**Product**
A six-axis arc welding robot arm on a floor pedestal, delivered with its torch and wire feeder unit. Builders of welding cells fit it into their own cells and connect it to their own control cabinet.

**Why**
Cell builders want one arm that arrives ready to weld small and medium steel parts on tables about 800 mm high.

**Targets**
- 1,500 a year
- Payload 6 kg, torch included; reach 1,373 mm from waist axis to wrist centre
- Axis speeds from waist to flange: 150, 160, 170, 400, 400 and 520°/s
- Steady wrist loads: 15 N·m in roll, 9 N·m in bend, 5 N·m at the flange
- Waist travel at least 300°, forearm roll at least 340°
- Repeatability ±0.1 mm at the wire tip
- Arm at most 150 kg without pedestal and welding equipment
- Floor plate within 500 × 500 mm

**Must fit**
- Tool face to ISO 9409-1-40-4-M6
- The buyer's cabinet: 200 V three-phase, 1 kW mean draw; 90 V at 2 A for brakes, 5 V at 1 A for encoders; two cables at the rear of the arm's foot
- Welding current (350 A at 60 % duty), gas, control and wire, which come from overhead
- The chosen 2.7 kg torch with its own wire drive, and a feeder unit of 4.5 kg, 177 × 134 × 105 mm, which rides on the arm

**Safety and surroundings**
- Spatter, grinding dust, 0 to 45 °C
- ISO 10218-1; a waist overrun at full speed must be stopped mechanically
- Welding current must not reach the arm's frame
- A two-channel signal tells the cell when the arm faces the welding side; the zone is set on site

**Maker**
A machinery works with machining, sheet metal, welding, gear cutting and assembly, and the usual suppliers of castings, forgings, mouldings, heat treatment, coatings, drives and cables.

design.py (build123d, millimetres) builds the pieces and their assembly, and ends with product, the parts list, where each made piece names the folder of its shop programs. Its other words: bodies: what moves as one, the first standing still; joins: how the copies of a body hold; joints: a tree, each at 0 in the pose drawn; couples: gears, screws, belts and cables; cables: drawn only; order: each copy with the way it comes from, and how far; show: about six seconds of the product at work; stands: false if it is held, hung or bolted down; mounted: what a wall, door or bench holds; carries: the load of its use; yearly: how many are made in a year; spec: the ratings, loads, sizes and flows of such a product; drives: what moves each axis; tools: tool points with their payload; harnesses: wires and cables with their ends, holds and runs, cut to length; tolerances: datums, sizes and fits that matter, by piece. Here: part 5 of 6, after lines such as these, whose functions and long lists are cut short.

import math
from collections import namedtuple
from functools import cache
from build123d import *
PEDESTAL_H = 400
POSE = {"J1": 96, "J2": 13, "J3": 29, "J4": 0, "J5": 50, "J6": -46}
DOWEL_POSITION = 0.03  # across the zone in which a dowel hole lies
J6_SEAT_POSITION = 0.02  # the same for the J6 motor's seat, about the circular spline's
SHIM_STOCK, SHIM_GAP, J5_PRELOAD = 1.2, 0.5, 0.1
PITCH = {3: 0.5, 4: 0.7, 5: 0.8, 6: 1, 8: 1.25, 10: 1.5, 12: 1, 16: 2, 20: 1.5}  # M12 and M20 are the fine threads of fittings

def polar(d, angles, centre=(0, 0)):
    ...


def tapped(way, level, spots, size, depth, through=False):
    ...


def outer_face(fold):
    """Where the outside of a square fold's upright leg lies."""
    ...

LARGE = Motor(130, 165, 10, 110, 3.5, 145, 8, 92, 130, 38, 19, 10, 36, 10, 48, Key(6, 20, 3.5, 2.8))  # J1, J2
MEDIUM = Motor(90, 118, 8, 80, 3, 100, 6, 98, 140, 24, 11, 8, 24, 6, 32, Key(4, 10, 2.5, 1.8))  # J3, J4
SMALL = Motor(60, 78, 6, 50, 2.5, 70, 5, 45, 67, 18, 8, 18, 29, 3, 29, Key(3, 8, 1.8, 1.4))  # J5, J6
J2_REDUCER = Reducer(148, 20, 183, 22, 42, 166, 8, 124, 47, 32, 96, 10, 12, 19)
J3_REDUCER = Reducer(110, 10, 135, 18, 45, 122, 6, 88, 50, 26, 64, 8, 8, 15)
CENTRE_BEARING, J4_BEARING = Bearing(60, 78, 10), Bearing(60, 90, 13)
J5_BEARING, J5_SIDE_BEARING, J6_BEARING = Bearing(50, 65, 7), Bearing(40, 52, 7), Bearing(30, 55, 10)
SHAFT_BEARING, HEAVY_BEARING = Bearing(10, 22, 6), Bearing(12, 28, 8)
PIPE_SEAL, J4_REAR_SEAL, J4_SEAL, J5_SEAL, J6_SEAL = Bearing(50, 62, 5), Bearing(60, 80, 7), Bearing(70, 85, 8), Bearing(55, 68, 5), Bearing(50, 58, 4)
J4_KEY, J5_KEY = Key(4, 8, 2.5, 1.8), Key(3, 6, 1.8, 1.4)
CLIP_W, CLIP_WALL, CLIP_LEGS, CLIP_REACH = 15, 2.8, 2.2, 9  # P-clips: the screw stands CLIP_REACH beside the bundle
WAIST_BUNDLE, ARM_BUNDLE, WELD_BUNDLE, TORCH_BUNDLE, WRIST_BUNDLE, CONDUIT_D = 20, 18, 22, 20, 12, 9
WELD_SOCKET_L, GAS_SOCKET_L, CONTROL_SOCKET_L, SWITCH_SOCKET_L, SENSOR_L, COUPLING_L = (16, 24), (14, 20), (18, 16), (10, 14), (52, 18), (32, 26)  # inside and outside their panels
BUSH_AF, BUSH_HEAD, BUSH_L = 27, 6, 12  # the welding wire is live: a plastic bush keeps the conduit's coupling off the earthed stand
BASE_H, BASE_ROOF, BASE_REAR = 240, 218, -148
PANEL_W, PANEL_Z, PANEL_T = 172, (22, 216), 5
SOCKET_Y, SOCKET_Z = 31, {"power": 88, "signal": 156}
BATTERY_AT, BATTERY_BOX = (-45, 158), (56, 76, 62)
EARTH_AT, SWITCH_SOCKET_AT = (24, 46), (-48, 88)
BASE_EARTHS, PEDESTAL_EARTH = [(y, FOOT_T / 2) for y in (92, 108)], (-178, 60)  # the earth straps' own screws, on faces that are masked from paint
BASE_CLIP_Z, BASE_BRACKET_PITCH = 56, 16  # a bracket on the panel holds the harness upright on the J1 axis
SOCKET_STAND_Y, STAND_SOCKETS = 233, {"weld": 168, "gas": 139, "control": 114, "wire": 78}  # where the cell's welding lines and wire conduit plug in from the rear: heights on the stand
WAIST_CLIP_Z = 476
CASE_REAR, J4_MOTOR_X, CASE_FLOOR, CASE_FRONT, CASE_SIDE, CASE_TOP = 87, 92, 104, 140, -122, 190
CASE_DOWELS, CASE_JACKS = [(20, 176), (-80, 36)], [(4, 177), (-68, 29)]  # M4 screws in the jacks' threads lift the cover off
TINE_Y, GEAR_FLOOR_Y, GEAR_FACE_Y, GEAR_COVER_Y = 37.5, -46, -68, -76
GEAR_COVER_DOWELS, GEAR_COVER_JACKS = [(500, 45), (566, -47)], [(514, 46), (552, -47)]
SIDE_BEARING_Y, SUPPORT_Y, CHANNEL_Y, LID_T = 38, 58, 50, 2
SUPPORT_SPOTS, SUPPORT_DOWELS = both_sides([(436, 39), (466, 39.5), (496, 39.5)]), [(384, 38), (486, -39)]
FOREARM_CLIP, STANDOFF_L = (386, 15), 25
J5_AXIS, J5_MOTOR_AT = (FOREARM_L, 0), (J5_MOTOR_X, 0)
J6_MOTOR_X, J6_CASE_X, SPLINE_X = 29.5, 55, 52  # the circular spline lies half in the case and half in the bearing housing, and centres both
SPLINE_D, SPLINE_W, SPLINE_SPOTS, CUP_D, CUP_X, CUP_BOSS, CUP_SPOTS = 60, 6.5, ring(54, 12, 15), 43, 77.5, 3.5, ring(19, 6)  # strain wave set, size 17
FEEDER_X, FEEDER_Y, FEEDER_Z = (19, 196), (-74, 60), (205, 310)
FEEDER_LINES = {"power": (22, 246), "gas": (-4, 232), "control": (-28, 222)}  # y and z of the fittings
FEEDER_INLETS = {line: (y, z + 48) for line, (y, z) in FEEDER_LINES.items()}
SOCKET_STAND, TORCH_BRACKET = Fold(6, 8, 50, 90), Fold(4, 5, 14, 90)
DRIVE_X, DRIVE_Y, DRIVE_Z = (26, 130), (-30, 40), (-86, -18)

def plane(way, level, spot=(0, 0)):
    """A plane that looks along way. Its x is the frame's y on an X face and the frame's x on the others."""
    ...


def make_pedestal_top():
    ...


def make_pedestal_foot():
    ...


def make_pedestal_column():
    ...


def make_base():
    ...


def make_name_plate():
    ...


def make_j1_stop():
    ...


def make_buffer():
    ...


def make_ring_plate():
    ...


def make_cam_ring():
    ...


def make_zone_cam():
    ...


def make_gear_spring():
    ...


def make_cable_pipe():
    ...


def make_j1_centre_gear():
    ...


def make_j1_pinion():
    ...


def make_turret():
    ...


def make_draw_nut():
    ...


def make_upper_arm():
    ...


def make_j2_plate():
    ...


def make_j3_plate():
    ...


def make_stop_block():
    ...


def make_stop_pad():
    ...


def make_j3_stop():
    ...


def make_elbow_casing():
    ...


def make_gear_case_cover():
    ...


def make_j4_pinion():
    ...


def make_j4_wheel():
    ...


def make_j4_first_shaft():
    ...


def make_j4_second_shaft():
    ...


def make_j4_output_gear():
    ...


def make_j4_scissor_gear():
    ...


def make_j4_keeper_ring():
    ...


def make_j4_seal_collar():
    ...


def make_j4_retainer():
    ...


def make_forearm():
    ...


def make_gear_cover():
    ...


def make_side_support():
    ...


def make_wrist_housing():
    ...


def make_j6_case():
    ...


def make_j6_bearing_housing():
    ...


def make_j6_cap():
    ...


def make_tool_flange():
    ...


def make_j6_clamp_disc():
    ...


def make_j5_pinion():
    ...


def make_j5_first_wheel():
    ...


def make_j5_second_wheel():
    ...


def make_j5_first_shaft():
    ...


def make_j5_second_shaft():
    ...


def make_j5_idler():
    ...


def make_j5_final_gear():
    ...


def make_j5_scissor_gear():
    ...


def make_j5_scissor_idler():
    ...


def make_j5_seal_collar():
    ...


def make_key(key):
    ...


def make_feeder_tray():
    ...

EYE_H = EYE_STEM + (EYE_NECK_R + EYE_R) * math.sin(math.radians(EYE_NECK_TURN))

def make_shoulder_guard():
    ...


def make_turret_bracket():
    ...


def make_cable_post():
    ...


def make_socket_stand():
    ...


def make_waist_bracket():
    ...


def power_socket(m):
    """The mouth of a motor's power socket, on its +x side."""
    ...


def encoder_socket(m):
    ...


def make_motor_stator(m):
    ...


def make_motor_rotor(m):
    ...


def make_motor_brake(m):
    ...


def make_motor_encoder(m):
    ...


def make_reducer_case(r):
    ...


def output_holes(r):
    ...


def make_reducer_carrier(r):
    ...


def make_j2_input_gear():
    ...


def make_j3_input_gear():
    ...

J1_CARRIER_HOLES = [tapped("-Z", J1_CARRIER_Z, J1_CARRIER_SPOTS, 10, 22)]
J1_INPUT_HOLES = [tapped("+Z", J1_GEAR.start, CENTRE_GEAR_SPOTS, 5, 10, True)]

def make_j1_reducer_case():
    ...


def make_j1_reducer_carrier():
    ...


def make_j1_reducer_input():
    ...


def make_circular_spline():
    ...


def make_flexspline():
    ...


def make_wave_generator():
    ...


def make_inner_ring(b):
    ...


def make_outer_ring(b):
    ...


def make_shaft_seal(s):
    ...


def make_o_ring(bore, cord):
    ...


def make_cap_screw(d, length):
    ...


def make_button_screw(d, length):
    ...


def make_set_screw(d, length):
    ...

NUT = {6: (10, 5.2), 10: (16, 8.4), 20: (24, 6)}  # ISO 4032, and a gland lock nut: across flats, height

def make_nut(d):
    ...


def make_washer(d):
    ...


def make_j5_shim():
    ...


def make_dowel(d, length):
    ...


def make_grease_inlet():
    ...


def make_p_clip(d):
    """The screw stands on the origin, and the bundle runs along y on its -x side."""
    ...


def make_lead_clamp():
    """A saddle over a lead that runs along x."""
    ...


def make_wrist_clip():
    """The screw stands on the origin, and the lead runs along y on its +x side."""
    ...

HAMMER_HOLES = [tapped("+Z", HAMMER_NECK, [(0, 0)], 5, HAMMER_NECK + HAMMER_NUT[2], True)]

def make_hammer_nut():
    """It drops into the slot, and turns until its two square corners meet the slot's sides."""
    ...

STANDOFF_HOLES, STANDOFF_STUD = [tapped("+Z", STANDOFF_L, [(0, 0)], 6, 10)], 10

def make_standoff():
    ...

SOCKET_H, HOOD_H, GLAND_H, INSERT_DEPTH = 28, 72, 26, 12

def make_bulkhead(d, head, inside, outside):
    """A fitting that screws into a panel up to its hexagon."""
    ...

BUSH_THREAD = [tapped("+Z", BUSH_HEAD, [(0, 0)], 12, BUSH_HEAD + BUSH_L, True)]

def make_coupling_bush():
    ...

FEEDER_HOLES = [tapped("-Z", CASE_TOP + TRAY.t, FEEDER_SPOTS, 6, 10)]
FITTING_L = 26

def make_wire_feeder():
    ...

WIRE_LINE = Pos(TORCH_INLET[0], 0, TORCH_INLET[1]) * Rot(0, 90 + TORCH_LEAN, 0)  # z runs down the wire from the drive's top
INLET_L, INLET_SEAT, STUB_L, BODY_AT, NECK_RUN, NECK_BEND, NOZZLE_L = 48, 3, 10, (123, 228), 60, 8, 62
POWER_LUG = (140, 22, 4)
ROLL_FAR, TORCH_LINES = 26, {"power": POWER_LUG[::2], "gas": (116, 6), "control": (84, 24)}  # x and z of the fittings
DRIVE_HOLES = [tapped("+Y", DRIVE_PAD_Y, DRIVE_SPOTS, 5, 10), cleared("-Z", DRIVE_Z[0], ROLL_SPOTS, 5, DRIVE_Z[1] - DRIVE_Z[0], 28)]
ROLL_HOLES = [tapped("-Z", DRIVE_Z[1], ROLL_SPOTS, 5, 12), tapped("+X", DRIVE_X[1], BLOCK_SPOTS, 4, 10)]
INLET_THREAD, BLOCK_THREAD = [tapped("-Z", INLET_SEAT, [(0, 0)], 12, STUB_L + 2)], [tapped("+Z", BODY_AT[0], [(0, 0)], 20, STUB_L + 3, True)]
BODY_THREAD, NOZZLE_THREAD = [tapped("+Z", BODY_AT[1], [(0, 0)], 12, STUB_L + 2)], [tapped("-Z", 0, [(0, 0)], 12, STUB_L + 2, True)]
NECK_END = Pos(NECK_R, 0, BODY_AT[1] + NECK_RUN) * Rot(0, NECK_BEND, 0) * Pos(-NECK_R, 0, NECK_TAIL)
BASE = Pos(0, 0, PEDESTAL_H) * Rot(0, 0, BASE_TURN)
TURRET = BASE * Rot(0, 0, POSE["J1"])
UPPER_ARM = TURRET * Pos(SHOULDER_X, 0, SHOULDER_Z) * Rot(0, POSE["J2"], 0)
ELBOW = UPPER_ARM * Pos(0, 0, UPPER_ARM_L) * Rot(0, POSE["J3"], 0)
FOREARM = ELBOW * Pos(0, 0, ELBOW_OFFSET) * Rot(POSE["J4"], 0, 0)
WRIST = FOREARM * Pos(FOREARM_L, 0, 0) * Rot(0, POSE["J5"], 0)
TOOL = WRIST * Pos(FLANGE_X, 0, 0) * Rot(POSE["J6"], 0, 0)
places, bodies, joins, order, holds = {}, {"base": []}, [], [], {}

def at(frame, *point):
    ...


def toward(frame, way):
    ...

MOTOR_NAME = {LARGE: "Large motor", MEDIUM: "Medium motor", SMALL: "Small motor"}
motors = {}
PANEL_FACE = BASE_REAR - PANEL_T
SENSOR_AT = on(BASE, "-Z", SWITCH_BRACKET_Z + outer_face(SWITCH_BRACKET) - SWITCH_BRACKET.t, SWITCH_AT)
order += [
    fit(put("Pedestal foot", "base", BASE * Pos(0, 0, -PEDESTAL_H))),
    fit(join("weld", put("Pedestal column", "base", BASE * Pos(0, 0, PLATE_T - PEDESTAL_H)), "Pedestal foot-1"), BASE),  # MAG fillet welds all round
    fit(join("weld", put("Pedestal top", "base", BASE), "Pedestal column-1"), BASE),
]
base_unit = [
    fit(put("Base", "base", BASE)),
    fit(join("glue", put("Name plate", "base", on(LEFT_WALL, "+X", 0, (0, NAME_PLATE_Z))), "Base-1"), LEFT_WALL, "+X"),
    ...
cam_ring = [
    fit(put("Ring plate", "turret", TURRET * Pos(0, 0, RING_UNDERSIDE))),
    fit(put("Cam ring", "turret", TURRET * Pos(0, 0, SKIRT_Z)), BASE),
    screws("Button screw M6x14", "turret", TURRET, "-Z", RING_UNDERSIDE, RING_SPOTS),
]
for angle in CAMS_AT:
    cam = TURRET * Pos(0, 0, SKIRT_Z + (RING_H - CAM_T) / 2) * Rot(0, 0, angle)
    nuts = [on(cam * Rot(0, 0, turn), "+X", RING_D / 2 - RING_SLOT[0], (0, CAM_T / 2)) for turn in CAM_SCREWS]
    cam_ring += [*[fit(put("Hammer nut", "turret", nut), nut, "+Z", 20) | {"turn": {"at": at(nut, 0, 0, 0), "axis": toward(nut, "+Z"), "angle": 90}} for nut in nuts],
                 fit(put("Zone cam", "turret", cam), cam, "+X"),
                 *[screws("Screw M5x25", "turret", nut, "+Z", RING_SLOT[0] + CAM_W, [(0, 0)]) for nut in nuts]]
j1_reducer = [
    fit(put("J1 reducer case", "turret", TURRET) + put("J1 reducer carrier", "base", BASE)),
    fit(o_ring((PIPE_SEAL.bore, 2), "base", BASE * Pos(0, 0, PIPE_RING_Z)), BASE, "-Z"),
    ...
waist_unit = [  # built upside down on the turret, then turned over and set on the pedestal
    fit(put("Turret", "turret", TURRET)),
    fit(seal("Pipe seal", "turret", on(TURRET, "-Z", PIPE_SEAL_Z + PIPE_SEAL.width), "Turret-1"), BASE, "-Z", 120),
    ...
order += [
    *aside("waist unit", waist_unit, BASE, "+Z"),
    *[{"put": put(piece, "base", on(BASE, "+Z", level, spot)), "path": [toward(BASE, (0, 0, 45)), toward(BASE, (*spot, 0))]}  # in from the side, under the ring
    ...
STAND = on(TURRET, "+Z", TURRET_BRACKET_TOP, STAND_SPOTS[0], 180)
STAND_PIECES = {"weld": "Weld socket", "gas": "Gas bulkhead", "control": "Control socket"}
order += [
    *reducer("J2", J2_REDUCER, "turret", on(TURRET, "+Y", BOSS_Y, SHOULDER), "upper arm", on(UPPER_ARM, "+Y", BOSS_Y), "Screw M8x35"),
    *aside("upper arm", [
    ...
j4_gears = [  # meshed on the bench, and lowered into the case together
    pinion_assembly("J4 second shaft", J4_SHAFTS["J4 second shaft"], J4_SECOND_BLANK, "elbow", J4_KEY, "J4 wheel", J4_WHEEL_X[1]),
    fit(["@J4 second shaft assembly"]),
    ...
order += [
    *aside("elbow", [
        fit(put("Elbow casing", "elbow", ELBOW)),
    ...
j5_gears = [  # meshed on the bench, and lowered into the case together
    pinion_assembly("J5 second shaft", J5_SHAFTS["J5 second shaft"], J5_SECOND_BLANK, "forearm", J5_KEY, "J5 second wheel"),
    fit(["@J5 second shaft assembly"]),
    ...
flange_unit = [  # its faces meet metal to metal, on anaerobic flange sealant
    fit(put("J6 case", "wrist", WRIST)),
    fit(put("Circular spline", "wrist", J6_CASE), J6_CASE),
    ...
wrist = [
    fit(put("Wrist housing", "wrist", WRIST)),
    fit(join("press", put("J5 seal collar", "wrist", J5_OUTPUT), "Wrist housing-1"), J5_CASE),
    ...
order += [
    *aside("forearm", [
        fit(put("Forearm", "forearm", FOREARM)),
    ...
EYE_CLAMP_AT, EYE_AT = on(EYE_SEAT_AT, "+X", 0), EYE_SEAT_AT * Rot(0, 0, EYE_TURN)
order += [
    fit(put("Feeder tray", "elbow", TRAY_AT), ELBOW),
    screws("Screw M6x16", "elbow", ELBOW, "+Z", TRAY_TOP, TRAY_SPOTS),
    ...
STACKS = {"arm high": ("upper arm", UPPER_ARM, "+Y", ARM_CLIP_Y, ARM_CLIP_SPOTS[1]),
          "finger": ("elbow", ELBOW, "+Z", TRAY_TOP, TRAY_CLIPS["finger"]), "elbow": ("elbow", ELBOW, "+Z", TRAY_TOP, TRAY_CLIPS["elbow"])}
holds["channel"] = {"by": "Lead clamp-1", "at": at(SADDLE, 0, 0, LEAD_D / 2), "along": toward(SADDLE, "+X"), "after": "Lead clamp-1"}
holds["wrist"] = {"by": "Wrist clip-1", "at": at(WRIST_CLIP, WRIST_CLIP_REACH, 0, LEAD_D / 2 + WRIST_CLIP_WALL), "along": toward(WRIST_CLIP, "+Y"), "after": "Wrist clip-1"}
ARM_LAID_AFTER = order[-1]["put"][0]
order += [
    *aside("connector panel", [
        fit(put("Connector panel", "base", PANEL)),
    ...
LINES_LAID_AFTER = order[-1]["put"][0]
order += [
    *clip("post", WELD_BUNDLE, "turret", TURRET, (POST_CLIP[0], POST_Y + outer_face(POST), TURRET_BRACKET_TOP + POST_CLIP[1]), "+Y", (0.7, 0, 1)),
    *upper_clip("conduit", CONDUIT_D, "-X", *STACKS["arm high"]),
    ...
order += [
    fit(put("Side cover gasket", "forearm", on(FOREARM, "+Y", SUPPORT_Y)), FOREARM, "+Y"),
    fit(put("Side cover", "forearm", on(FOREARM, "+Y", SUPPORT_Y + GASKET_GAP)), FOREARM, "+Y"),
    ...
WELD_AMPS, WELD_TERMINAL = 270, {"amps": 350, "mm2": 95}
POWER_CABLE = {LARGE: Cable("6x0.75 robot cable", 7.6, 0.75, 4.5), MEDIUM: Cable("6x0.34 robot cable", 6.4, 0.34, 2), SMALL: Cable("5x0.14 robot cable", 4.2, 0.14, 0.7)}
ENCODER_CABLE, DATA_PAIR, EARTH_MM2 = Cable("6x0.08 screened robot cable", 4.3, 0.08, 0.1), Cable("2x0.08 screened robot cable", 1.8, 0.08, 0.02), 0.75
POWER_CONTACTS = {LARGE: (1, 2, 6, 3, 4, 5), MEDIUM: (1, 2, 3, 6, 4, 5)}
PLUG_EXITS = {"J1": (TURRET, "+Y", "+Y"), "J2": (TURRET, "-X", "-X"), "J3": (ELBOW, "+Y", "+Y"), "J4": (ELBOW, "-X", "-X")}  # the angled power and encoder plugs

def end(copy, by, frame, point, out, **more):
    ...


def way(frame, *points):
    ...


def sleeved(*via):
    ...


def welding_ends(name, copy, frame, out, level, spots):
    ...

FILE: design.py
def welding_lines(start, finish, mm2):
    """Current cable, gas hose and control cable, each between two ends."""
    nets = (("FEED+", "red", 1.5), ("FEED-", "blue", 1.5), ("VALVE", "yellow", 0.3), ("SHOCK", "green", 0.02), ("TACHO", "grey", 0.02), ("SENSE", "pink", 0.01), ("FEED 24V", "brown", 0.1), ("FEED 0V", "white", 0.4))
    cores = [[net, str(k + 1), str(k + 1), colour, amps] for k, (net, colour, amps) in enumerate(nets)]
    power, gas, control = [{"from": a, "to": b} for a, b in zip(start, finish)]
    return {"wires": [["WELD", power["from"] + ".1", power["to"] + ".1", f"{mm2} mm2 flex black", WELD_AMPS]],  # welding cable H01N2-E
            "cables": [{"kind": "PU hose 6x4", "d": 6} | gas, {"kind": "8x0.25 robot cable", "d": 6, "cores": cores} | control]}


def some_holds(*names):
    return {name: holds[name] for name in names}


def past_clip(name, frame, heading):
    return list(Vector(holds[name]["at"]) + Vector(toward(frame, heading)) * CLIP_W / 2)


def power_cores(axis):
    """Net, colour, mm2 and amps on each of a motor's pins in the power socket."""
    cable = POWER_CABLE[motors[axis]["size"]]
    phases = [(f"{axis} {phase}", colour, cable.mm2, cable.amps) for phase, colour in zip("UVW", ("red", "white", "black"))]
    return dict(enumerate(phases + [("PE", "green-yellow", EARTH_MM2, 0), (f"{axis} BRAKE+", "yellow", cable.mm2, 0.2), (f"{axis} BRAKE-", "blue", cable.mm2, 0.2)], 1))


def encoder_cores(axis):
    nets = [("5V", "red", ENCODER_CABLE.amps), ("0V", "black", ENCODER_CABLE.amps), (f"{axis} DATA+", "white", DATA_PAIR.amps), (f"{axis} DATA-", "green", DATA_PAIR.amps),
            ("BACKUP", "orange", 0.01), ("BACKUP 0V", "grey", 0.01)]
    return {pin: (net, colour, ENCODER_CABLE.mm2, amps) for pin, (net, colour, amps) in enumerate(nets, 1)}


def only(cores, *pins):
    return {pin: cores[pin] for pin in pins}


def loose(cores, start, finish, coat="flex"):
    """Cores without a jacket. start and finish: an end, and what is added to the pins' numbers there."""
    return [[net, *[f"{name}.{first + pin}" for name, first in (start, finish)], f"{mm2} mm2 {coat} {colour}", amps] for pin, (net, colour, mm2, amps) in cores.items()]


def jacketed(cable, cores, start, finish, contacts=range(1, 7)):
    """Cores in a jacket. contacts: the pins that they take in turn at the finish."""
    return {"kind": cable.kind, "d": cable.d, "from": start[0], "to": finish[0],
            "cores": [[net, str(start[1] + pin), str(finish[1] + contacts[pin - 1]), colour if mm2 == cable.mm2 else f"{colour} {mm2} mm2", amps] for pin, (net, colour, mm2, amps) in cores.items()]}


def encoder_tail(axis, start, finish):
    """Under the wrist's covers an encoder's cores lie loose, to take the tight bends; the data pair keeps its screen."""
    cores = encoder_cores(axis)
    return loose(only(cores, 1, 2, 5, 6), start, finish, "PTFE"), jacketed(DATA_PAIR, only(cores, 3, 4), start, finish)


def motor_ends(axis):
    """Every motor has a power plug and an encoder plug, both screwed or latched."""
    parts = motors[axis]
    m, place = parts["size"], parts["place"]
    if m == SMALL:
        return {axis: end(parts["stator"], "Micro-Fit 2x3", place, power_socket(m), "+X", row="+Y"), axis + " encoder": end(parts["stator"], "JST GH 6", place, encoder_socket(m), "+X", row="+Y")}
    frame, power_exit, encoder_exit = PLUG_EXITS[axis]
    return {axis: end(parts["stator"], "M23 6" if m == LARGE else "M17 6", place, power_socket(m), "+X", exit=toward(frame, power_exit), keyed="axis label, lead length"),
            axis + " encoder": end(parts["encoder"], "M12 8", place, encoder_socket(m), "+X", exit=toward(frame, encoder_exit), keyed="axis label, lead length")}


def j6_pairs(out, other):
    """The J6 lead is a spare part of its own, which plugs in under the side cover."""
    return {name: {"by": by, "body": "forearm", "at": at(FOREARM, 455, 50, z), "out": toward(FOREARM, out), "row": toward(FOREARM, "+Y"), "mates": f"{other}.{name}"}
            for name, by, z in (("power pair", "Micro-Fit 2x3", 26), ("encoder pair", "Micro-Fit 2x4", -26))}


INSIDE_PANEL = PANEL_FACE + INSERT_DEPTH
arm_ends = {
    name: end("Connector panel-1", "heavy-duty 42", BASE, (INSIDE_PANEL, SOCKET_Y, z), "+X", drawn=f"Panel socket-{k}", amps=10, keyed="coding pins")
    for k, (name, z) in enumerate(SOCKET_Z.items(), 1)} | {
    "battery": end("Battery box-1", "lead", BASE, (BASE_REAR, *BATTERY_AT), "+X", row="+Y", pitch=3),
    "backup": {"by": "splice", "at": at(BASE, -118, -42, 168), "along": toward(BASE, (1, 0.3, 0.3))},
    "return": {"by": "splice", "at": at(BASE, -92, -24, 172), "along": toward(BASE, (1, 1, 0))},
    "encoder jackets": {"by": "strip", "at": at(BASE, -72, 8, 125), "along": toward(BASE, "-Z")},  # the fine cores are doubled back in the socket's crimps
    "power jackets": {"by": "strip", "body": "turret", "at": past_clip("waist", TURRET, "+Z"), "along": toward(TURRET, "+Z")},
    "wrist jackets": {"by": "strip", "body": "forearm", "at": past_clip("forearm", FOREARM, "+X"), "along": toward(FOREARM, "+X")},
    "earth": end(earth_screw["put"][0], "ring M6", BASE, (BASE_REAR, *EARTH_AT), "-Y", row="+X"),
    "zone": end("Switch socket-1", "lead", BASE, (PANEL_FACE + SWITCH_SOCKET_L[0], *SWITCH_SOCKET_AT), "+X", row="+Y", pitch=2),
}
ZONE_CORES = (("ZONE 24V", "brown"), ("ZONE B", "white"), ("ZONE 0V", "blue"), ("ZONE A", "black"))
arm_wires = [["PE", "power.37", "earth.1", "1.5 mm2 green-yellow"], ["BACKUP", "battery.1", "backup.1", "AWG26 flex red", 0.01], ["BACKUP 0V", "battery.2", "return.1", "AWG26 flex black", 0.01],
             *[[net, f"signal.{25 + k}", f"zone.{k + 1}", f"AWG26 flex {colour}", 0.02] for k, (net, colour) in enumerate(ZONE_CORES)]]
arm_cables = []
for n, axis in enumerate(sorted(motors)):
    plugs_at = j6_pairs("-X", "J6 lead") if axis == "J6" else motor_ends(axis)
    power_plug, encoder_plug = [(name, 0) for name in plugs_at]
    size, power, signal, stripped = motors[axis]["size"], power_cores(axis), encoder_cores(axis), ("encoder jackets", 6 * n)
    arm_ends |= plugs_at
    if size == SMALL:  # its earth runs beside it, which keeps the cable thin enough to twist in J1 and J4
        arm_wires += loose(only(power, 4), ("power", 6 * n), power_plug, "PTFE")
        arm_cables.append(jacketed(POWER_CABLE[size], only(power, 1, 2, 3, 5, 6), ("power", 6 * n), power_plug))
        wires, pair = encoder_tail(axis, ("wrist jackets", 6 * n), encoder_plug)
        arm_wires += wires
        arm_cables += [jacketed(ENCODER_CABLE, signal, stripped, ("wrist jackets", 6 * n)), pair]
    else:
        arm_wires += loose(power, ("power", 6 * n), ("power jackets", 6 * n))
        arm_cables += [jacketed(POWER_CABLE[size], power, ("power jackets", 6 * n), power_plug, POWER_CONTACTS[size]), jacketed(ENCODER_CABLE, signal, stripped, encoder_plug)]
    arm_wires += loose(only(signal, 1, 2, 3, 4), ("signal", 4 * n), stripped)
    arm_wires += [wire for pin, splice in ((5, "backup"), (6, "return")) for wire in loose(only(signal, pin), (splice, 1 - pin), stripped)]

arm_runs = [
    sleeved("power", 85, "foot"), sleeved("signal", 92, "encoder jackets", 62, "foot", 120, *way(BASE, (-34, 4, 18)), "base"),
    ["earth", 90, *way(BASE, (-130, 2, 52), (-112, 18, 70)), "power"], ["zone", 150, *way(BASE, (-112, -10, 120)), "signal"],
    ["battery", 35, "backup", 35, "return", 72, "encoder jackets"],
    # J1 twists this stretch, all 420 mm of which lie on the axis: 405 degrees a metre, of the 465 that its thickest cables, 4.3 mm, bear.
    # The four thick power cables are stripped from the socket to the upper clip, and twist as loose cores in the sleeve.
    sleeved("base", WAIST_CLIP_Z - BASE_CLIP_Z + 1, "waist", CLIP_W / 2, "power jackets"),
    sleeved("power jackets", 245, *way(TURRET, (-28, 8, 528), (-72, 22, 502), (-90, 12, 445)), "J1"),
    sleeved("power jackets", 178, *way(TURRET, (-8, 2, 512), (-36, 6, 528), (-75, -2, 506)), "J1 encoder"),
    sleeved("power jackets", 265, *way(TURRET, (32, -10, 525), (66, -16, 485), (76, -18, 380)), "shoulder"),
    sleeved("shoulder", 65, "J2"), sleeved("shoulder", 125, "J2 encoder"),
    sleeved("power jackets", 335, *way(TURRET, (-18, 6, 526), (-65, 12, 528), (-108, 8, 460), (-118, -2, 400), (-110, 10, 350)), "rear", 228, *way(TURRET, (-85, 160, 334)), "turret",
            424, *way(TURRET, (175, 172, 490)), "arm low", 100.5, "arm high", 560, *way(ELBOW, (20, 175, 0), (0, 240, 150)), "finger", 123, "elbow"),
    sleeved("elbow", 165, "motors"),
    *[sleeved("motors", length, name) for name, length in (("J3", 140), ("J3 encoder", 185), ("J4", 115), ("J4 encoder", 50))],
    # Drawn through the J4 hollow shaft on a pull wire. 440 mm lie on the axis, and twist by 430 degrees a metre at most.
    sleeved("motors", 535, *way(FOREARM, (-60, 2, 0), (20, 0, 0), (110, 0, 0), (190, 0, 0)), "forearm"), ["forearm", CLIP_W / 2, "wrist jackets"],
    # Power passes on one side of the J5 motor's encoder, and signals on the other.
    *[[start, length, *way(FOREARM, (404, 17, side * 8), (406, 42, side * 20), (425, 50, side * 26)), name]
      for start, length, name, side in (("forearm", 110, "power pair", 1), ("wrist jackets", 101, "encoder pair", -1))],
    *[[start, length, *way(FOREARM, (404, 12, side * 12), (406, 34, side * 24), (425, 40, side * 26), (468, 40, side * 26), (490, 28, side * 18), (495, y, 4 + side * 6)), name]
      for start, length, name, side, y in (("forearm", 200, "J5", 1, 6), ("wrist jackets", 191, "J5 encoder", -1, 14))],
]
arm_holds = some_holds("base", "waist", "rear", "turret", "arm low", *STACKS, "forearm") | {
    "foot": {"at": at(BASE, -72, 8, 63), "along": toward(BASE, "-Z")},
    "shoulder": {"at": at(TURRET, 84, -32, 345), "along": toward(TURRET, (0.2, -1, -0.6))},
    "motors": {"at": at(ELBOW, -110, 12, 155), "along": toward(ELBOW, "-Z")},
}

# Clamped on both sides of J5, the J6 lead lies flat in the side support like a clock spring, and bends as the wrist tilts.
CLOCK_SPRING = [(560, 23), *polar(50, range(90, -91, -45), J5_AXIS), (588, -25), (566, -3), (588, 19), *polar(38, range(90, -46, -45), J5_AXIS)]
j6_wires = [[net, f"{start}.{pin}", f"{finish}.{pin}", f"AWG{18 if net == 'PE' else 26} PTFE {colour}", amps]
            for start, finish, cores in (("power pair", "J6", power_cores("J6")), ("encoder pair", "J6 encoder", only(encoder_cores("J6"), 5, 6, 1, 2)))
            for pin, (net, colour, _, amps) in cores.items()]
_, j6_cable = encoder_tail("J6", ("encoder pair", 0), ("J6 encoder", 0))
j6_runs = [["power pair", 47, "channel"], ["encoder pair", 65, "channel"],
           sleeved("channel", 375, *way(FOREARM, *[(x, CHANNEL_Y + 3.5, z) for x, z in CLOCK_SPRING]), "wrist"),
           ["wrist", 44, *way(WRIST, (-3, 54, -12), (-3, 52, 0)), "J6"], ["wrist", 50, *way(WRIST, (-4, 54, -16), (-11, 52, -2)), "J6 encoder"]]

feeder_rear = welding_ends("feeder", "Wire feeder-1", ELBOW, "-X", FEEDER_X[0] - FITTING_L, FEEDER_INLETS)
stand_ends = {line: end(STAND_PIECES[line] + "-1", by, STAND, (outer_face(SOCKET_STAND) - inside, 0, STAND_SOCKETS[line]), "-X", **rating)
              for line, by, (inside, _), rating in (("weld", "screw", WELD_SOCKET_L, WELD_TERMINAL), ("gas", "fitting", GAS_SOCKET_L, {}), ("control", "M12 8", CONTROL_SOCKET_L, {}))}
welding_holds = some_holds("post", "finger weld", "elbow weld") | {"feeder": {"at": at(ELBOW, -105, -4, 285), "along": toward(ELBOW, (0.5, 0, 1))}}
welding_runs = [
    *[[name, length, "post"] for name, length in zip(stand_ends, (195, 205, 165))],
    sleeved("post", 1500, *way(TURRET, (235, 195, 420), (325, 175, 290), (420, 168, 258), (500, 155, 380), (512, 150, 560), (505, 165, 740)), *way(ELBOW, (70, 215, 10), (10, 255, 170)),
            "finger weld", 123, "elbow weld", 172, *way(ELBOW, (-30, 4, 230), (-85, -4, 240)), "feeder"),
    *[["feeder", length, name] for name, length in zip(feeder_rear, (104, 104, 72))],
]

# The torch's lines drop beside the forearm, and their slack lies on the far side: enough for half a turn of J4 together with a whole turn of J6.
WRIST_LOOP = [(475, 140, 55), (415, 210, -50), (380, 300, -150), (440, 355, -250), (565, 320, -280), (640, 220, -225), (690, 115, -155)]
feeder_front = welding_ends("feeder", "Wire feeder-1", ELBOW, "+X", FEEDER_X[1] + FITTING_L, FEEDER_LINES)
torch_side = welding_ends("torch", "Roll cover-1", TOOL, "+Y", ROLL_FAR, TORCH_LINES)
torch_side["torch power"] = end("Power block-1", "screw", TOOL, POWER_LUG, "+Y", **WELD_TERMINAL)
torch_side["torch control"]["exit"] = toward(TOOL, "+X")  # an angled plug
torch_runs = [*[[name, length, "tray"] for name, length in zip(feeder_front, (232, 230, 192))],
              sleeved("tray", 74, "lip", 99, "drop", 1040, *way(ELBOW, *WRIST_LOOP), "torch"),
              *[["torch", length, name] for name, length in zip(torch_side, (61, 66, 70))]]


def torch_loop(name, y, drop, by, line):
    """A hose or lead that loops from the underside of the wire drive to the power block."""
    ends = {"drive": end("Wire drive-1", by, TOOL, (DRIVE_X[1], y, -60), (0.4, 0, -1)), "block": end("Power block-1", by, TOOL, (141, y, -17), "-Z")}
    return {"name": name, "ends": ends, "cables": [{"d": 4, "from": "drive", "to": "block"} | line],
            "runs": [{"via": ["drive", drop - 12, *way(TOOL, (142, y, -90), (drop - 8, y, -98), (drop, y, -78), (146, y, -45)), "block"], "cover": "white sleeve"}]}


def cabinet_lead(k, name, kind, d, length):
    """The start of a cable from a hood to the cabinet."""
    gland, z = PANEL_FACE - SOCKET_H - HOOD_H - GLAND_H, SOCKET_Z[name]
    ends = {"hood": end(f"Panel socket-{k}", "heavy-duty 42", BASE, (gland, SOCKET_Y, z), "-X", drawn=f"Hood-{k}", amps=10, keyed="coding pins"),
            "cabinet": {"by": "open", "at": at(BASE, gland - 40 * k, -200, d / 2 + 1 - PEDESTAL_H), "out": toward(BASE, "+Y")}}
    return {"name": f"Cabinet {name} lead", "ends": ends, "runs": [["hood", length, "cabinet"]], "cables": [{"kind": kind, "d": d, "from": "hood", "to": "cabinet"}]}


def earth_strap(name, start, finish, *run):
    return {"name": name, "ends": {"start": start, "finish": finish}, "runs": [["start", *run, "finish"]], "wires": [["PE", "start.1", "finish.1", "4 mm2 flex green-yellow"]]}


def base_lug(k, out):
    return end(base_earths["put"][k], "ring M6", BASE, (BASE_REAR, *BASE_EARTHS[k]), out, row="-X")


harnesses = [
    {"name": "Arm", "after": ARM_LAID_AFTER, "ends": arm_ends, "holds": arm_holds, "runs": arm_runs, "wires": arm_wires, "cables": arm_cables},
    {"name": "J6 lead", "after": ARM_LAID_AFTER, "ends": j6_pairs("+X", "Arm") | motor_ends("J6"), "holds": some_holds("channel", "wrist"), "runs": j6_runs, "wires": j6_wires, "cables": [j6_cable]},
    {"name": "Welding lines", "after": LINES_LAID_AFTER, "ends": stand_ends | feeder_rear, "holds": welding_holds, "runs": welding_runs} | welding_lines(stand_ends, feeder_rear, 95),
    {"name": "Torch lines", "after": LINES_LAID_AFTER, "ends": feeder_front | torch_side, "holds": some_holds("tray", "lip", "drop", "torch"), "runs": torch_runs} | welding_lines(feeder_front, torch_side, 70),
    torch_loop("Shielding gas hose", -6, 176, "fitting", {"kind": "PU hose 4x2.5"}),
    torch_loop("Shock sensor lead", 6, 168, "mould", {"kind": "2x0.25 cable", "cores": [["FEED 24V", "1", "1", "brown", 0.02], ["SHOCK", "2", "2", "green", 0.02]]}),
    {"name": "Zone switch lead", "runs": [["switch", 150, *way(BASE, (-264, -22, 140), (-248, -42, 98)), "socket"]],
     "ends": {"switch": end("Zone switch-1", "mould", SENSOR_AT, (0, 0, SENSOR_L[1]), "+Z"),
              "socket": end("Switch socket-1", "M12 4", BASE, (PANEL_FACE - SWITCH_SOCKET_L[1], *SWITCH_SOCKET_AT), "-X")},
     "cables": [{"kind": "4x0.25 cable", "d": 4.5, "from": "switch", "to": "socket", "cores": [[net, str(k), str(k), colour, 0.02] for k, (net, colour) in enumerate(ZONE_CORES, 1)]}]},
    earth_strap("Base earth", end(earth_nut["put"][0], "ring M6", BASE, (PANEL_FACE, *EARTH_AT), "-Z", row="-X"), base_lug(0, "-Y"), 85, *way(BASE, (-168, 45, 14))),
    earth_strap("Pedestal earth", base_lug(1, "+Y"), end(pedestal_earth["put"][0], "ring M6", BASE, (*PEDESTAL_EARTH, 0), "+Y", row="+Z"), 150, *way(BASE, (-170, 142, 22), (-186, 112, 32))),
    cabinet_lead(1, "power", "motor and brake cable", 16, 645), cabinet_lead(2, "signal", "signal cable", 14, 725),
]

# The conduit guides the welding wire, which the torch's drive pulls: from the stand's coupling round J2 and up the arm, in a wide loop through the mast's eye,
# and down to the torch. The drum, and its conduit that hangs from overhead to the coupling's rear, belong to the cell. Wire and conduit are drawn as one cord
FAR_LOOP = [((17, 528, -87), (-0.4, 1, 0)), ((-102, 719, -75), (-0.65, 1, 0.2)), ((-263, 851, 63), (-0.6, 0, 1)), ((-303, 718, 259), (0.1, -1, 0.85)), ((-150, 380, 410), (0.7, -1, 0.25))]
NEAR_LOOP = [((250, 30, 545), (1, -0.2, 0.3)), ((403, 35, 534), (1, 0, -0.42)), ((560, 35, 415), (0.62, 0, -0.78)), ((643, 35, 248), (0.28, 0, -1))]


def on_elbow(loop):
    return [["elbow", at(ELBOW, *point), toward(ELBOW, heading)] for point, heading in loop]

cables = [{"d": CONDUIT_D, "finish": "#2aa3d0 plastic", "through": [
    ["turret", at(STAND, outer_face(SOCKET_STAND) + BUSH_HEAD - COUPLING_L[0], 0, STAND_SOCKETS["wire"]), toward(TURRET, "+X")],
    ["turret", at(TURRET, 165, 252, 460), toward(TURRET, (0.6, 0, 0.8))],
    ["upper arm", holds["conduit"]["at"], toward(UPPER_ARM, "+Z")],
    *on_elbow(FAR_LOOP),
    ["elbow", at(EYE_AT, 0, 0, EYE_H), toward(ELBOW, (1, -0.75, 0.4))],
    *on_elbow(NEAR_LOOP),
    ["flange", at(TOOL * WIRE_LINE, 0, 0, -INLET_L), toward(TOOL * WIRE_LINE, "+Z")]]}]


# ================================================================ the list of pieces
YELLOW, BLACK, RED = "#ecc54a paint", "#1e1f22 paint", "#d5343a plastic"
CAST, GEAR_STEEL, STEEL, ALUMINIUM, SHEET_ALUMINIUM = "aluminium A356", "case-hardening steel 16MnCr5", "mild steel S235", "aluminium 6061-T6", "aluminium 5052-H32"


def threads(patterns, frame=Location()):
    return [{"male": False, "d": h.d, "pitch": PITCH[h.d], "from": at(place, 0, 0, 0), "to": at(place, 0, 0, -h.depth)}
            for h in patterns if h.kind == "tap" for place in (frame * plane(h.way, h.level, spot).location for spot in h.spots)]


def male(d, start, end, frame=Location()):
    return [{"male": True, "d": d, "pitch": PITCH[d], "from": at(frame, 0, 0, start), "to": at(frame, 0, 0, end)}]


def bought(name, material, finish, grams, tapped_holes=()):
    return {"bought": name, "material": material, "finish": finish, "grams": grams} | ({"threads": tapped_holes} if tapped_holes else {})


MADE = [
    (STEEL, BLACK, ["Pedestal foot", "Pedestal column", "Pedestal top", "Connector panel", "Cable post", "Socket stand", "Switch bracket"]),
    ("cast iron", YELLOW, ["Base"]),
    (CAST, YELLOW, ["Turret", "Upper arm", "Elbow casing", "Gear case cover", "Forearm", "Gear cover", "Side support", "Wrist housing"]),
    (ALUMINIUM, YELLOW, ["J6 case", "J4 retainer"]),
    (SHEET_ALUMINIUM, YELLOW, ["Side cover", "Feeder tray", "Name plate"]),
    (SHEET_ALUMINIUM, "#55524f paint", ["Ring plate"]),
    (ALUMINIUM, "#34383c paint", ["Conduit mast", "Mast arm"]),
    (SHEET_ALUMINIUM, "#34383c paint", ["Mast brace"]),
    (ALUMINIUM, "aluminium", ["Eye clamp", "Line saddle", "Line cap"]),
    (SHEET_ALUMINIUM, BLACK, ["Line bracket"]),
    ("stainless steel 304", "stainless steel", ["Conduit eye"]),
    (SHEET_ALUMINIUM, "#6d717b paint", ["Shoulder guard"]),
    ("aluminium 6063-T6", "aluminium", ["Cam ring"]),
    (GEAR_STEEL, "ground steel", ["J1 centre gear", "J1 pinion", "J4 pinion", "J4 wheel", "J4 first shaft", "J4 second shaft", "J4 output gear", "J4 seal collar", "J5 pinion",
                                  "J5 first wheel", "J5 second wheel", "J5 first shaft", "J5 second shaft", "J5 idler", "J5 final gear", "J5 seal collar",
                                  "J4 scissor gear", "J5 scissor gear", "J5 scissor idler"]),
    ("spring steel", "bright steel", ["Gear spring"]),
    ("structural steel S355", YELLOW, ["J1 stop", "J3 stop"]),
    ("steel C45", "blackened steel", ["Cable pipe", "Draw nut", "Stop block", "J4 keeper ring", "J6 bearing housing", "J6 cap", "J6 clamp disc", "Tool flange"]),
    (STEEL, "zinc steel", ["J2 plate", "J3 plate", "Zone cam", "Base bracket", "Waist bracket", "Turret bracket", "Torch mount", "Torch bracket"]),
    ("rubber NBR", "#d9545c rubber", ["Stop pad"]),
    ("rubber NBR", "black rubber", ["Side cover gasket", "Buffer"]),
    ("phenolic laminate", "#b9837a plastic", ["Insulating disc"]),
]
pieces = {name: {"folder": name.lower().replace(" ", "_"), "material": material, "finish": finish} for material, finish, names in MADE for name in names}

for m, rating, grams in ((LARGE, "1.4 kW, 6 N m, 4000 rpm", (5200, 1900, 1500, 300)), (MEDIUM, "0.6 kW, 2 N m, 5000 rpm", (2200, 750, 650, 200)), (SMALL, "0.15 kW, 0.5 N m, 5000 rpm", (600, 200, 250, 50))):
    name = f"AC servo motor, {m.frame} mm frame, 200 V, {rating}, with 90 V spring brake and absolute encoder"
    shaft_end = threads([tapped("+Z", m.tip, [(0, 0)], m.thread, 9)]) if m == SMALL else male(m.thread, m.seat_end - 0.2, m.tip)
    pieces |= {MOTOR_NAME[m] + " stator": bought(name, "steel", BLACK, grams[0]), MOTOR_NAME[m] + " rotor": bought(name, "steel", "bright steel", grams[1], shaft_end),
               MOTOR_NAME[m] + " brake": bought(name, "steel", BLACK, grams[2]), MOTOR_NAME[m] + " encoder": bought(name, "PBT-GF30", RED, grams[3])}

J1_UNIT = "hollow cycloidal reducer, size 50C, 32.54 to 1, 490 N m, with main bearings and lip seal"
J2_UNIT = "cycloidal reducer, size 60, 121 to 1, 600 N m, with main bearings and lip seal"
J3_UNIT = "cycloidal reducer, size 25, 141 to 1, 245 N m, with main bearings and lip seal"
J6_UNIT = "strain wave reducer, cup component set 17 with keyed hub, 50 to 1, 16 N m"
TORCH = "air-cooled MIG servo torch, 350 A, with 24 V wire drive and shock sensor"
COUPLING = "insulated bulkhead quick coupling for welding wire conduit, with plastic bush M20 x 1.5"
CONNECTOR = "heavy-duty connector, size 10B, 42 contacts, 250 V 10 A, with locking lever"
pieces |= {
    "J1 reducer case": bought(J1_UNIT, "alloy steel", "grey steel", 4250),
    "J1 reducer carrier": bought(J1_UNIT, "alloy steel", "bright steel", 8000, threads(J1_CARRIER_HOLES)),
    "J1 reducer input": bought(J1_UNIT, "alloy steel", "bright steel", 900, threads(J1_INPUT_HOLES)),
    "J2 reducer case": bought(J2_UNIT, "alloy steel", "blackened steel", 3600),
    "J2 reducer carrier": bought(J2_UNIT, "alloy steel", "bright steel", 5300, threads(output_holes(J2_REDUCER))),
    "J2 reducer input": bought(J2_UNIT, "alloy steel", "bright steel", 230),
    "J3 reducer case": bought(J3_UNIT, "alloy steel", "blackened steel", 1700),
    "J3 reducer carrier": bought(J3_UNIT, "alloy steel", "bright steel", 2200, threads(output_holes(J3_REDUCER))),
    "J3 reducer input": bought(J3_UNIT, "alloy steel", "bright steel", 60),
    "Circular spline": bought(J6_UNIT, "cast iron", "grey steel", 75),
    "Flexspline": bought(J6_UNIT, "alloy steel", "bright steel", 30),
    "Wave generator": bought(J6_UNIT, "bearing steel", "bright steel", 45),
    "Wire feeder": bought("servo torch's wire feeder unit: 24 V feed amplifier, gas valve and 350 A junction, on insulating feet", "steel", YELLOW, 4500, threads(FEEDER_HOLES)),
    "Wire drive": bought(TORCH, "aluminium", "#33373c paint", 1300, threads(DRIVE_HOLES)),
    "Roll cover": bought(TORCH, "PC", "#5f6b7c plastic", 450, threads(ROLL_HOLES) + threads(INLET_THREAD, WIRE_LINE)),
    "Conduit inlet": bought(TORCH, "brass", "brass", 50, male(12, INLET_SEAT, INLET_SEAT + STUB_L)),
    "Power block": bought(TORCH, "copper", "copper", 300, threads(BLOCK_THREAD, WIRE_LINE)),
    "Torch body": bought(TORCH, "aluminium", "#e6e8ea paint", 300, male(20, BODY_AT[0], BODY_AT[0] - STUB_L) + threads(BODY_THREAD)),
    "Swan neck": bought(TORCH, "copper", "chrome", 190, male(12, BODY_AT[1], BODY_AT[1] - STUB_L) + male(12, 0, STUB_L, NECK_END)),
    "Gas nozzle": bought(TORCH, "copper", "chrome", 90, threads(NOZZLE_THREAD)),
    "Panel socket": bought(CONNECTOR, "aluminium", "#9aa0a8 paint", 160),
    "Hood": bought(CONNECTOR, "aluminium", "#9aa0a8 paint", 240),
    "Battery box": bought("encoder battery case with lid, 0.5 A fuse and four 1.5 V C cells", "ABS", "black plastic", 340),
    "Weld socket": bought("insulated welding current bulkhead socket, 350 A, M20 x 1.5", "brass", "black plastic", 110, male(20, 0, -WELD_SOCKET_L[0])),
    "Weld socket nut": bought("lock nut M20 x 1.5", "brass", "nickel", 9, threads([tapped("+Z", NUT[20][1], [(0, 0)], 20, NUT[20][1])])),
    "Gas bulkhead": bought("gas bulkhead fitting for 6 mm hose, M12 x 1", "brass", "brass", 30, male(12, 0, -PANEL_T - 3)),
    "Control socket": bought("M12 panel feed-through, 8 poles, with lock nut", "brass", "nickel", 25, male(12, 0, -CONTROL_SOCKET_L[0])),
    "Hammer nut": bought("hammer nut M5 for a 6 mm T-slot", "zinc steel", "zinc steel", 1.2, threads(HAMMER_HOLES)),
    "Wrist clip": bought("P-clip for a 5 mm lead, nylon, M3", "PA6", "white plastic", 0.4),
    "Switch socket": bought("M12 panel socket, 4 poles, with flying leads and lock nut", "brass", "nickel", 15, male(12, 0, -SWITCH_SOCKET_L[0])),
    "Conduit coupling": bought(COUPLING, "brass", "brass", 45, male(12, 0, -COUPLING_L[0])),
    "Coupling bush": bought(COUPLING, "PA6-GF30", "black plastic", 7, male(20, 0, -BUSH_L) + threads(BUSH_THREAD)),
    "Zone switch": bought("inductive safety switch M12 x 1, 24 V, two outputs, 4 mm range, with lock nut", "brass", "#8fb8d8 plastic", 40, male(12, 0, -SENSOR_L[0])),
    "Grease inlet": bought("straight lubrication fitting M6, 7 across flats", "zinc steel", "zinc steel", 3, male(6, 0, -5.5)),
    "Standoff": bought(f"hexagon standoff M6 x {STANDOFF_L}, male and female", "zinc steel", "zinc steel", 16, male(6, 0, -STANDOFF_STUD) + threads(STANDOFF_HOLES)),
    "Lead clamp": bought("cable saddle clamp for 5 mm, two M3 holes", "PA6", "white plastic", 0.5),
    "Washer M3": bought("shaft end washer 3.2 x 12 x 1", "steel", "zinc steel", 1),
    "Washer M6": bought("conical spring washer DIN 6796 M6, drawn flat", "spring steel", "blackened steel", 1.5),
    "Washer M10": bought("conical spring washer DIN 6796 M10, drawn flat", "spring steel", "blackened steel", 6),
    "Washer M16": {"bought": "ISO7089 M16"},
    "J5 shim": bought(f"laminated peel shim 48 x 51.8, sold {SHIM_STOCK} thick in layers of 0.025, drawn as peeled", "steel", "bright steel", 1.4),
    "Plain washer": {"bought": "ISO7089 M6"},
}
for name, b, kind, grams in (("Centre bearing", CENTRE_BEARING, "ball bearing 6812", 106), ("J4 bearing", J4_BEARING, "crossed roller bearing", 300), ("Bearing 6900", SHAFT_BEARING, "ball bearing 6900 C3", 10),
                             ("J5 bearing", J5_BEARING, "angular contact ball bearing 7810", 52), ("Bearing 6808", J5_SIDE_BEARING, "sealed ball bearing 6808", 33),
                             ("Bearing 6001", HEAVY_BEARING, "ball bearing 6001 C3", 21), ("J6 bearing", J6_BEARING, "sealed crossed roller bearing", 120)):
    for side, share in (("inner", 0.35), ("outer", 0.65)):
        pieces[f"{name} {side} ring"] = bought(f"{kind}, {b.bore} x {b.outer} x {b.width}", "bearing steel", "ground steel", round(share * grams, 1))
for name, s, grams in (("Pipe seal", PIPE_SEAL, 12), ("J4 rear seal", J4_REAR_SEAL, 39), ("J4 seal", J4_SEAL, 33), ("J5 seal", J5_SEAL, 14), ("J6 seal", J6_SEAL, 5)):
    pieces[name] = bought(f"rotary shaft seal {s.bore} x {s.outer} x {s.width}, type A, nbr", "rubber", "black rubber", grams)
STANDARDS = {"Screw": "ISO4762", "Button screw": "ISO7380", "Plug": "ISO4026", "Nut": "ISO4032", "Dowel": "ISO2338", "O-ring": "ORING"}
FINISHES = {"Screw": "blackened steel", "Plug": "blackened steel"}
for name in places:
    kind, _, size = name.rpartition(" ")
    if kind in STANDARDS:
        pieces[name] = {"bought": f"{STANDARDS[kind]} {size}"} | ({"finish": FINISHES[kind]} if kind in FINISHES else {})
    elif kind == "P-clip":
        pieces[name] = bought(f"P-clip for a {size} mm bundle, rubber-lined steel, M6", "zinc steel", "zinc steel", 6 + int(size) / 2)
    elif kind == "Key":
        side, length = map(int, size.split("x"))
        pieces[name] = bought(f"parallel key DIN6885 A {side} x {side} x {length}, steel C45", "steel C45", "bright steel", round(side * side * length * 0.0073, 1))


def posed(**angles):
    return {axis: angle - POSE[axis] for axis, angle in angles.items()}


show = [
    {"move": posed(J1=60, J2=5, J3=15, J4=0, J5=70, J6=-10), "seconds": 1},
    {"move": posed(J1=70, J2=27, J3=12, J4=0, J5=53, J6=-20), "seconds": 0.8},
    {"move": posed(J1=96, J2=17, J3=25, J4=0, J5=50, J6=-46), "seconds": 1.2, "steady": True},
    {"move": posed(J1=122, J2=27, J3=12, J4=0, J5=53, J6=-72), "seconds": 1.2, "steady": True},
    {"move": posed(J1=-50, J2=0, J3=0, J4=45, J5=30, J6=20), "seconds": 1.5},
    {"move": posed(**POSE), "seconds": 1.3},
]


def dowelled(*faces):
    """The tolerances of a housing or cover: its joint face is the datum, and its dowel holes stand in close positions."""
    holes = [{"at": list(plane(way, level, spot).offset(-2).origin), "position": DOWEL_POSITION} for way, level, spots in faces for spot in spots]
    way, level, ((u, v), _) = faces[0]
    return {"general": "ISO 2768-mK", "datums": [list(plane(way, level, (u + 4, v)).origin), holes[0]["at"], holes[1]["at"]], "features": holes}


tolerances = {
    "Elbow casing": dowelled(("+X", CASE_FRONT, CASE_DOWELS)),
    "Gear case cover": dowelled(("-X", CASE_FRONT, CASE_DOWELS)),
    "Forearm": dowelled(("-Y", GEAR_FACE_Y, GEAR_COVER_DOWELS), ("+Y", TINE_Y, SUPPORT_DOWELS)),
    "Gear cover": dowelled(("+Y", GEAR_FACE_Y, GEAR_COVER_DOWELS)),
    "Side support": dowelled(("-Y", TINE_Y, SUPPORT_DOWELS)),
    "J6 case": {"general": "ISO 2768-mK", "datums": [[SPLINE_X, SPLINE_D / 2 - 3, 0], [SPLINE_X + 1, SPLINE_D / 2, 0]],
                "features": [{"at": [J6_MOTOR_X + 2, SMALL.pilot / 2, 0], "size": "H7", "position": J6_SEAT_POSITION}]},
}


def copies(piece, shape):
    return [place * shape for place in places[piece]]


if __name__ == "__main__":
    assembly = Compound(children=[
        *copies("Pedestal foot", make_pedestal_foot()),  # Pedestal foot
        *copies("Pedestal column", make_pedestal_column()),  # Pedestal column
        *copies("Pedestal top", make_pedestal_top()),  # Pedestal top
        *copies("Base", make_base()),  # Base
        *copies("Washer M16", make_washer(16)),  # Washer M16
        *copies("Screw M16x40", make_cap_screw(16, 40)),  # Screw M16x40
        *copies("Name plate", make_name_plate()),  # Name plate
        *copies("J1 stop", make_j1_stop()),  # J1 stop
        *copies("Buffer", make_buffer()),  # Buffer
        *copies("Screw M16x30", make_cap_screw(16, 30)),  # Screw M16x30
        *copies("Ring plate", make_ring_plate()),  # Ring plate
        *copies("Cam ring", make_cam_ring()),  # Cam ring
        *copies("Button screw M6x14", make_button_screw(6, 14)),  # Button screw M6x14
        *copies("Zone cam", make_zone_cam()),  # Zone cam
        *copies("Hammer nut", make_hammer_nut()),  # Hammer nut
        *copies("Screw M5x25", make_cap_screw(5, 25)),  # Screw M5x25
        *copies("Cable pipe", make_cable_pipe()),  # Cable pipe
        *copies("Screw M5x16", make_cap_screw(5, 16)),  # Screw M5x16
        *copies("J1 reducer case", make_j1_reducer_case()),  # J1 reducer case
        *copies("J1 reducer carrier", make_j1_reducer_carrier()),  # J1 reducer carrier
        *copies("J1 reducer input", make_j1_reducer_input()),  # J1 reducer input
        *copies("O-ring 50x2", make_o_ring(50, 2)),  # O-ring 50x2
        *copies("O-ring 179x2", make_o_ring(179, 2)),  # O-ring 179x2
        *copies("J1 centre gear", make_j1_centre_gear()),  # J1 centre gear
        *copies("Centre bearing inner ring", make_inner_ring(CENTRE_BEARING)),  # Centre bearing inner ring
        *copies("Centre bearing outer ring", make_outer_ring(CENTRE_BEARING)),  # Centre bearing outer ring
        *copies("Turret", make_turret()),  # Turret
        *copies("Pipe seal", make_shaft_seal(PIPE_SEAL)),  # Pipe seal
        *copies("Button screw M5x12", make_button_screw(5, 12)),  # Button screw M5x12
        *copies("Screw M10x35", make_cap_screw(10, 35)),  # Screw M10x35
        *copies("Plug M10x10", make_set_screw(10, 10)),  # Plug M10x10
        *copies("Plug M6x6", make_set_screw(6, 6)),  # Plug M6x6
        *copies("Grease inlet", make_grease_inlet()),  # Grease inlet
        *copies("Waist bracket", make_waist_bracket()),  # Waist bracket
        *copies("Screw M6x14", make_cap_screw(6, 14)),  # Screw M6x14
        *copies("P-clip 18", make_p_clip(18)),  # P-clip 18
        *copies("Screw M6x10", make_cap_screw(6, 10)),  # Screw M6x10
        *copies("Large motor stator", make_motor_stator(LARGE)),  # Large motor stator
        *copies("Large motor brake", make_motor_brake(LARGE)),  # Large motor brake
        *copies("Large motor encoder", make_motor_encoder(LARGE)),  # Large motor encoder
        *copies("Large motor rotor", make_motor_rotor(LARGE)),  # Large motor rotor
        *copies("Key 6x20", make_key(LARGE.key)),  # Key 6x20
        *copies("O-ring 114x2", make_o_ring(114, 2)),  # O-ring 114x2
        *copies("J1 pinion", make_j1_pinion()),  # J1 pinion
        *copies("Washer M10", make_washer(10)),  # Washer M10
        *copies("Nut M10", make_nut(10)),  # Nut M10
        *copies("Screw M8x20", make_cap_screw(8, 20)),  # Screw M8x20
        *copies("Turret bracket", make_turret_bracket()),  # Turret bracket
        *copies("Screw M6x16", make_cap_screw(6, 16)),  # Screw M6x16
        *copies("Conduit coupling", make_bulkhead(12, 17, *COUPLING_L)),  # Conduit coupling
        *copies("Coupling bush", make_coupling_bush()),  # Coupling bush
        *copies("P-clip 12", make_p_clip(12)),  # P-clip 12
        *copies("J2 reducer case", make_reducer_case(J2_REDUCER)),  # J2 reducer case
        *copies("J2 reducer carrier", make_reducer_carrier(J2_REDUCER)),  # J2 reducer carrier
        *copies("O-ring 145x2", make_o_ring(145, 2)),  # O-ring 145x2
        *copies("O-ring 70x2", make_o_ring(70, 2)),  # O-ring 70x2
        *copies("Screw M8x35", make_cap_screw(8, 35)),  # Screw M8x35
        *copies("Upper arm", make_upper_arm()),  # Upper arm
        *copies("Stop block", make_stop_block()),  # Stop block
        *copies("Screw M10x20", make_cap_screw(10, 20)),  # Screw M10x20
        *copies("Stop pad", make_stop_pad()),  # Stop pad
        *copies("J3 stop", make_j3_stop()),  # J3 stop
        *copies("J2 plate", make_j2_plate()),  # J2 plate
        *copies("Screw M10x40", make_cap_screw(10, 40)),  # Screw M10x40
        *copies("Draw nut", make_draw_nut()),  # Draw nut
        *copies("J2 reducer input", make_j2_input_gear()),  # J2 reducer input
        *copies("Screw M6x20", make_cap_screw(6, 20)),  # Screw M6x20
        *copies("Shoulder guard", make_shoulder_guard()),  # Shoulder guard
        *copies("Cable post", make_cable_post()),  # Cable post
        *copies("Socket stand", make_socket_stand()),  # Socket stand
        *copies("Screw M6x12", make_cap_screw(6, 12)),  # Screw M6x12
        *copies("P-clip 22", make_p_clip(22)),  # P-clip 22
        *copies("Standoff", make_standoff()),  # Standoff
        *copies("P-clip 9", make_p_clip(9)),  # P-clip 9
        *copies("Elbow casing", make_elbow_casing()),  # Elbow casing
        *copies("J3 reducer case", make_reducer_case(J3_REDUCER)),  # J3 reducer case
        *copies("J3 reducer carrier", make_reducer_carrier(J3_REDUCER)),  # J3 reducer carrier
        *copies("O-ring 107x2", make_o_ring(107, 2)),  # O-ring 107x2
        *copies("O-ring 44x2", make_o_ring(44, 2)),  # O-ring 44x2
        *copies("Screw M6x30", make_cap_screw(6, 30)),  # Screw M6x30
        *copies("J4 rear seal", make_shaft_seal(J4_REAR_SEAL)),  # J4 rear seal
        *copies("Bearing 6900 inner ring", make_inner_ring(SHAFT_BEARING)),  # Bearing 6900 inner ring
        *copies("Bearing 6900 outer ring", make_outer_ring(SHAFT_BEARING)),  # Bearing 6900 outer ring
        *copies("J4 first shaft", make_j4_first_shaft()),  # J4 first shaft
        *copies("Key 4x8", make_key(J4_KEY)),  # Key 4x8
        *copies("J4 wheel", make_j4_wheel()),  # J4 wheel
        *copies("J4 second shaft", make_j4_second_shaft()),  # J4 second shaft
        *copies("J4 output gear", make_j4_output_gear()),  # J4 output gear
        *copies("Gear spring", make_gear_spring()),  # Gear spring
        *copies("J4 scissor gear", make_j4_scissor_gear()),  # J4 scissor gear
        *copies("J4 keeper ring", make_j4_keeper_ring()),  # J4 keeper ring
        *copies("Dowel 5x16", make_dowel(5, 16)),  # Dowel 5x16
        *copies("Gear case cover", make_gear_case_cover()),  # Gear case cover
        *copies("J4 bearing inner ring", make_inner_ring(J4_BEARING)),  # J4 bearing inner ring
        *copies("J4 bearing outer ring", make_outer_ring(J4_BEARING)),  # J4 bearing outer ring
        *copies("J4 seal collar", make_j4_seal_collar()),  # J4 seal collar
        *copies("J4 retainer", make_j4_retainer()),  # J4 retainer
        *copies("J4 seal", make_shaft_seal(J4_SEAL)),  # J4 seal
        *copies("J3 plate", make_j3_plate()),  # J3 plate
        *copies("Screw M8x30", make_cap_screw(8, 30)),  # Screw M8x30
        *copies("Medium motor stator", make_motor_stator(MEDIUM)),  # Medium motor stator
        *copies("Medium motor brake", make_motor_brake(MEDIUM)),  # Medium motor brake
        *copies("Medium motor encoder", make_motor_encoder(MEDIUM)),  # Medium motor encoder
        *copies("Medium motor rotor", make_motor_rotor(MEDIUM)),  # Medium motor rotor
        *copies("Key 4x10", make_key(MEDIUM.key)),  # Key 4x10
        *copies("O-ring 83x1.5", make_o_ring(83, 1.5)),  # O-ring 83x1.5
        *copies("J3 reducer input", make_j3_input_gear()),  # J3 reducer input
        *copies("Washer M6", make_washer(6)),  # Washer M6
        *copies("Nut M6", make_nut(6)),  # Nut M6
        *copies("J6 case", make_j6_case()),  # J6 case
        *copies("Circular spline", make_circular_spline()),  # Circular spline
        *copies("Screw M3x12", make_cap_screw(3, 12)),  # Screw M3x12
        *copies("J6 bearing housing", make_j6_bearing_housing()),  # J6 bearing housing
        *copies("Tool flange", make_tool_flange()),  # Tool flange
        *copies("J6 bearing inner ring", make_inner_ring(J6_BEARING)),  # J6 bearing inner ring
        *copies("J6 bearing outer ring", make_outer_ring(J6_BEARING)),  # J6 bearing outer ring
        *copies("J6 clamp disc", make_j6_clamp_disc()),  # J6 clamp disc
        *copies("Flexspline", make_flexspline()),  # Flexspline
        *copies("Screw M5x14", make_cap_screw(5, 14)),  # Screw M5x14
        *copies("J6 cap", make_j6_cap()),  # J6 cap
        *copies("Screw M4x45", make_cap_screw(4, 45)),  # Screw M4x45
        *copies("J6 seal", make_shaft_seal(J6_SEAL)),  # J6 seal
        *copies("Small motor stator", make_motor_stator(SMALL)),  # Small motor stator
        *copies("Small motor brake", make_motor_brake(SMALL)),  # Small motor brake
        *copies("Small motor encoder", make_motor_encoder(SMALL)),  # Small motor encoder
        *copies("Small motor rotor", make_motor_rotor(SMALL)),  # Small motor rotor
        *copies("Key 3x8", make_key(SMALL.key)),  # Key 3x8
        *copies("O-ring 52x1.5", make_o_ring(52, 1.5)),  # O-ring 52x1.5
        *copies("Wave generator", make_wave_generator()),  # Wave generator
        *copies("Washer M3", make_washer(3)),  # Washer M3
        *copies("Screw M3x8", make_cap_screw(3, 8)),  # Screw M3x8
        *copies("Screw M5x12", make_cap_screw(5, 12)),  # Screw M5x12
        *copies("Wrist housing", make_wrist_housing()),  # Wrist housing
        *copies("J5 seal collar", make_j5_seal_collar()),  # J5 seal collar
        *copies("Bearing 6808 inner ring", make_inner_ring(J5_SIDE_BEARING)),  # Bearing 6808 inner ring
        *copies("Bearing 6808 outer ring", make_outer_ring(J5_SIDE_BEARING)),  # Bearing 6808 outer ring
        *copies("Dowel 4x10", make_dowel(4, 10)),  # Dowel 4x10
        *copies("Screw M5x30", make_cap_screw(5, 30)),  # Screw M5x30
        *copies("Forearm", make_forearm()),  # Forearm
        *copies("J5 bearing inner ring", make_inner_ring(J5_BEARING)),  # J5 bearing inner ring
        *copies("J5 bearing outer ring", make_outer_ring(J5_BEARING)),  # J5 bearing outer ring
        *copies("J5 seal", make_shaft_seal(J5_SEAL)),  # J5 seal
        *copies("Bearing 6001 inner ring", make_inner_ring(HEAVY_BEARING)),  # Bearing 6001 inner ring
        *copies("Bearing 6001 outer ring", make_outer_ring(HEAVY_BEARING)),  # Bearing 6001 outer ring
        *copies("J5 second shaft", make_j5_second_shaft()),  # J5 second shaft
        *copies("Key 3x6", make_key(J5_KEY)),  # Key 3x6
        *copies("J5 second wheel", make_j5_second_wheel()),  # J5 second wheel
        *copies("J5 first shaft", make_j5_first_shaft()),  # J5 first shaft

        *copies("J5 first wheel", make_j5_first_wheel()),  # J5 first wheel
        *copies("J5 idler", make_j5_idler()),  # J5 idler
        *copies("J5 final gear", make_j5_final_gear()),  # J5 final gear
        *copies("J5 scissor idler", make_j5_scissor_idler()),  # J5 scissor idler
        *copies("J5 scissor gear", make_j5_scissor_gear()),  # J5 scissor gear
        *copies("J5 pinion", make_j5_pinion()),  # J5 pinion
        *copies("Gear cover", make_gear_cover()),  # Gear cover
        *copies("J5 shim", make_j5_shim()),  # J5 shim
        *copies("Side support", make_side_support()),  # Side support
        *copies("Screw M5x20", make_cap_screw(5, 20)),  # Screw M5x20
        *copies("Lead clamp", make_lead_clamp()),  # Lead clamp
        *copies("Wrist clip", make_wrist_clip()),  # Wrist clip
        *copies("Screw M3x6", make_cap_screw(3, 6)),  # Screw M3x6
        *copies("Screw M6x80", make_cap_screw(6, 80)),  # Screw M6x80
        *copies("J4 pinion", make_j4_pinion()),  # J4 pinion
        *copies("Feeder tray", make_feeder_tray()),  # Feeder tray
        *copies("P-clip 20", make_p_clip(20)),  # P-clip 20
        *copies("Wire feeder", make_wire_feeder()),  # Wire feeder
        *copies("Button screw M6x16", make_button_screw(6, 16)),  # Button screw M6x16
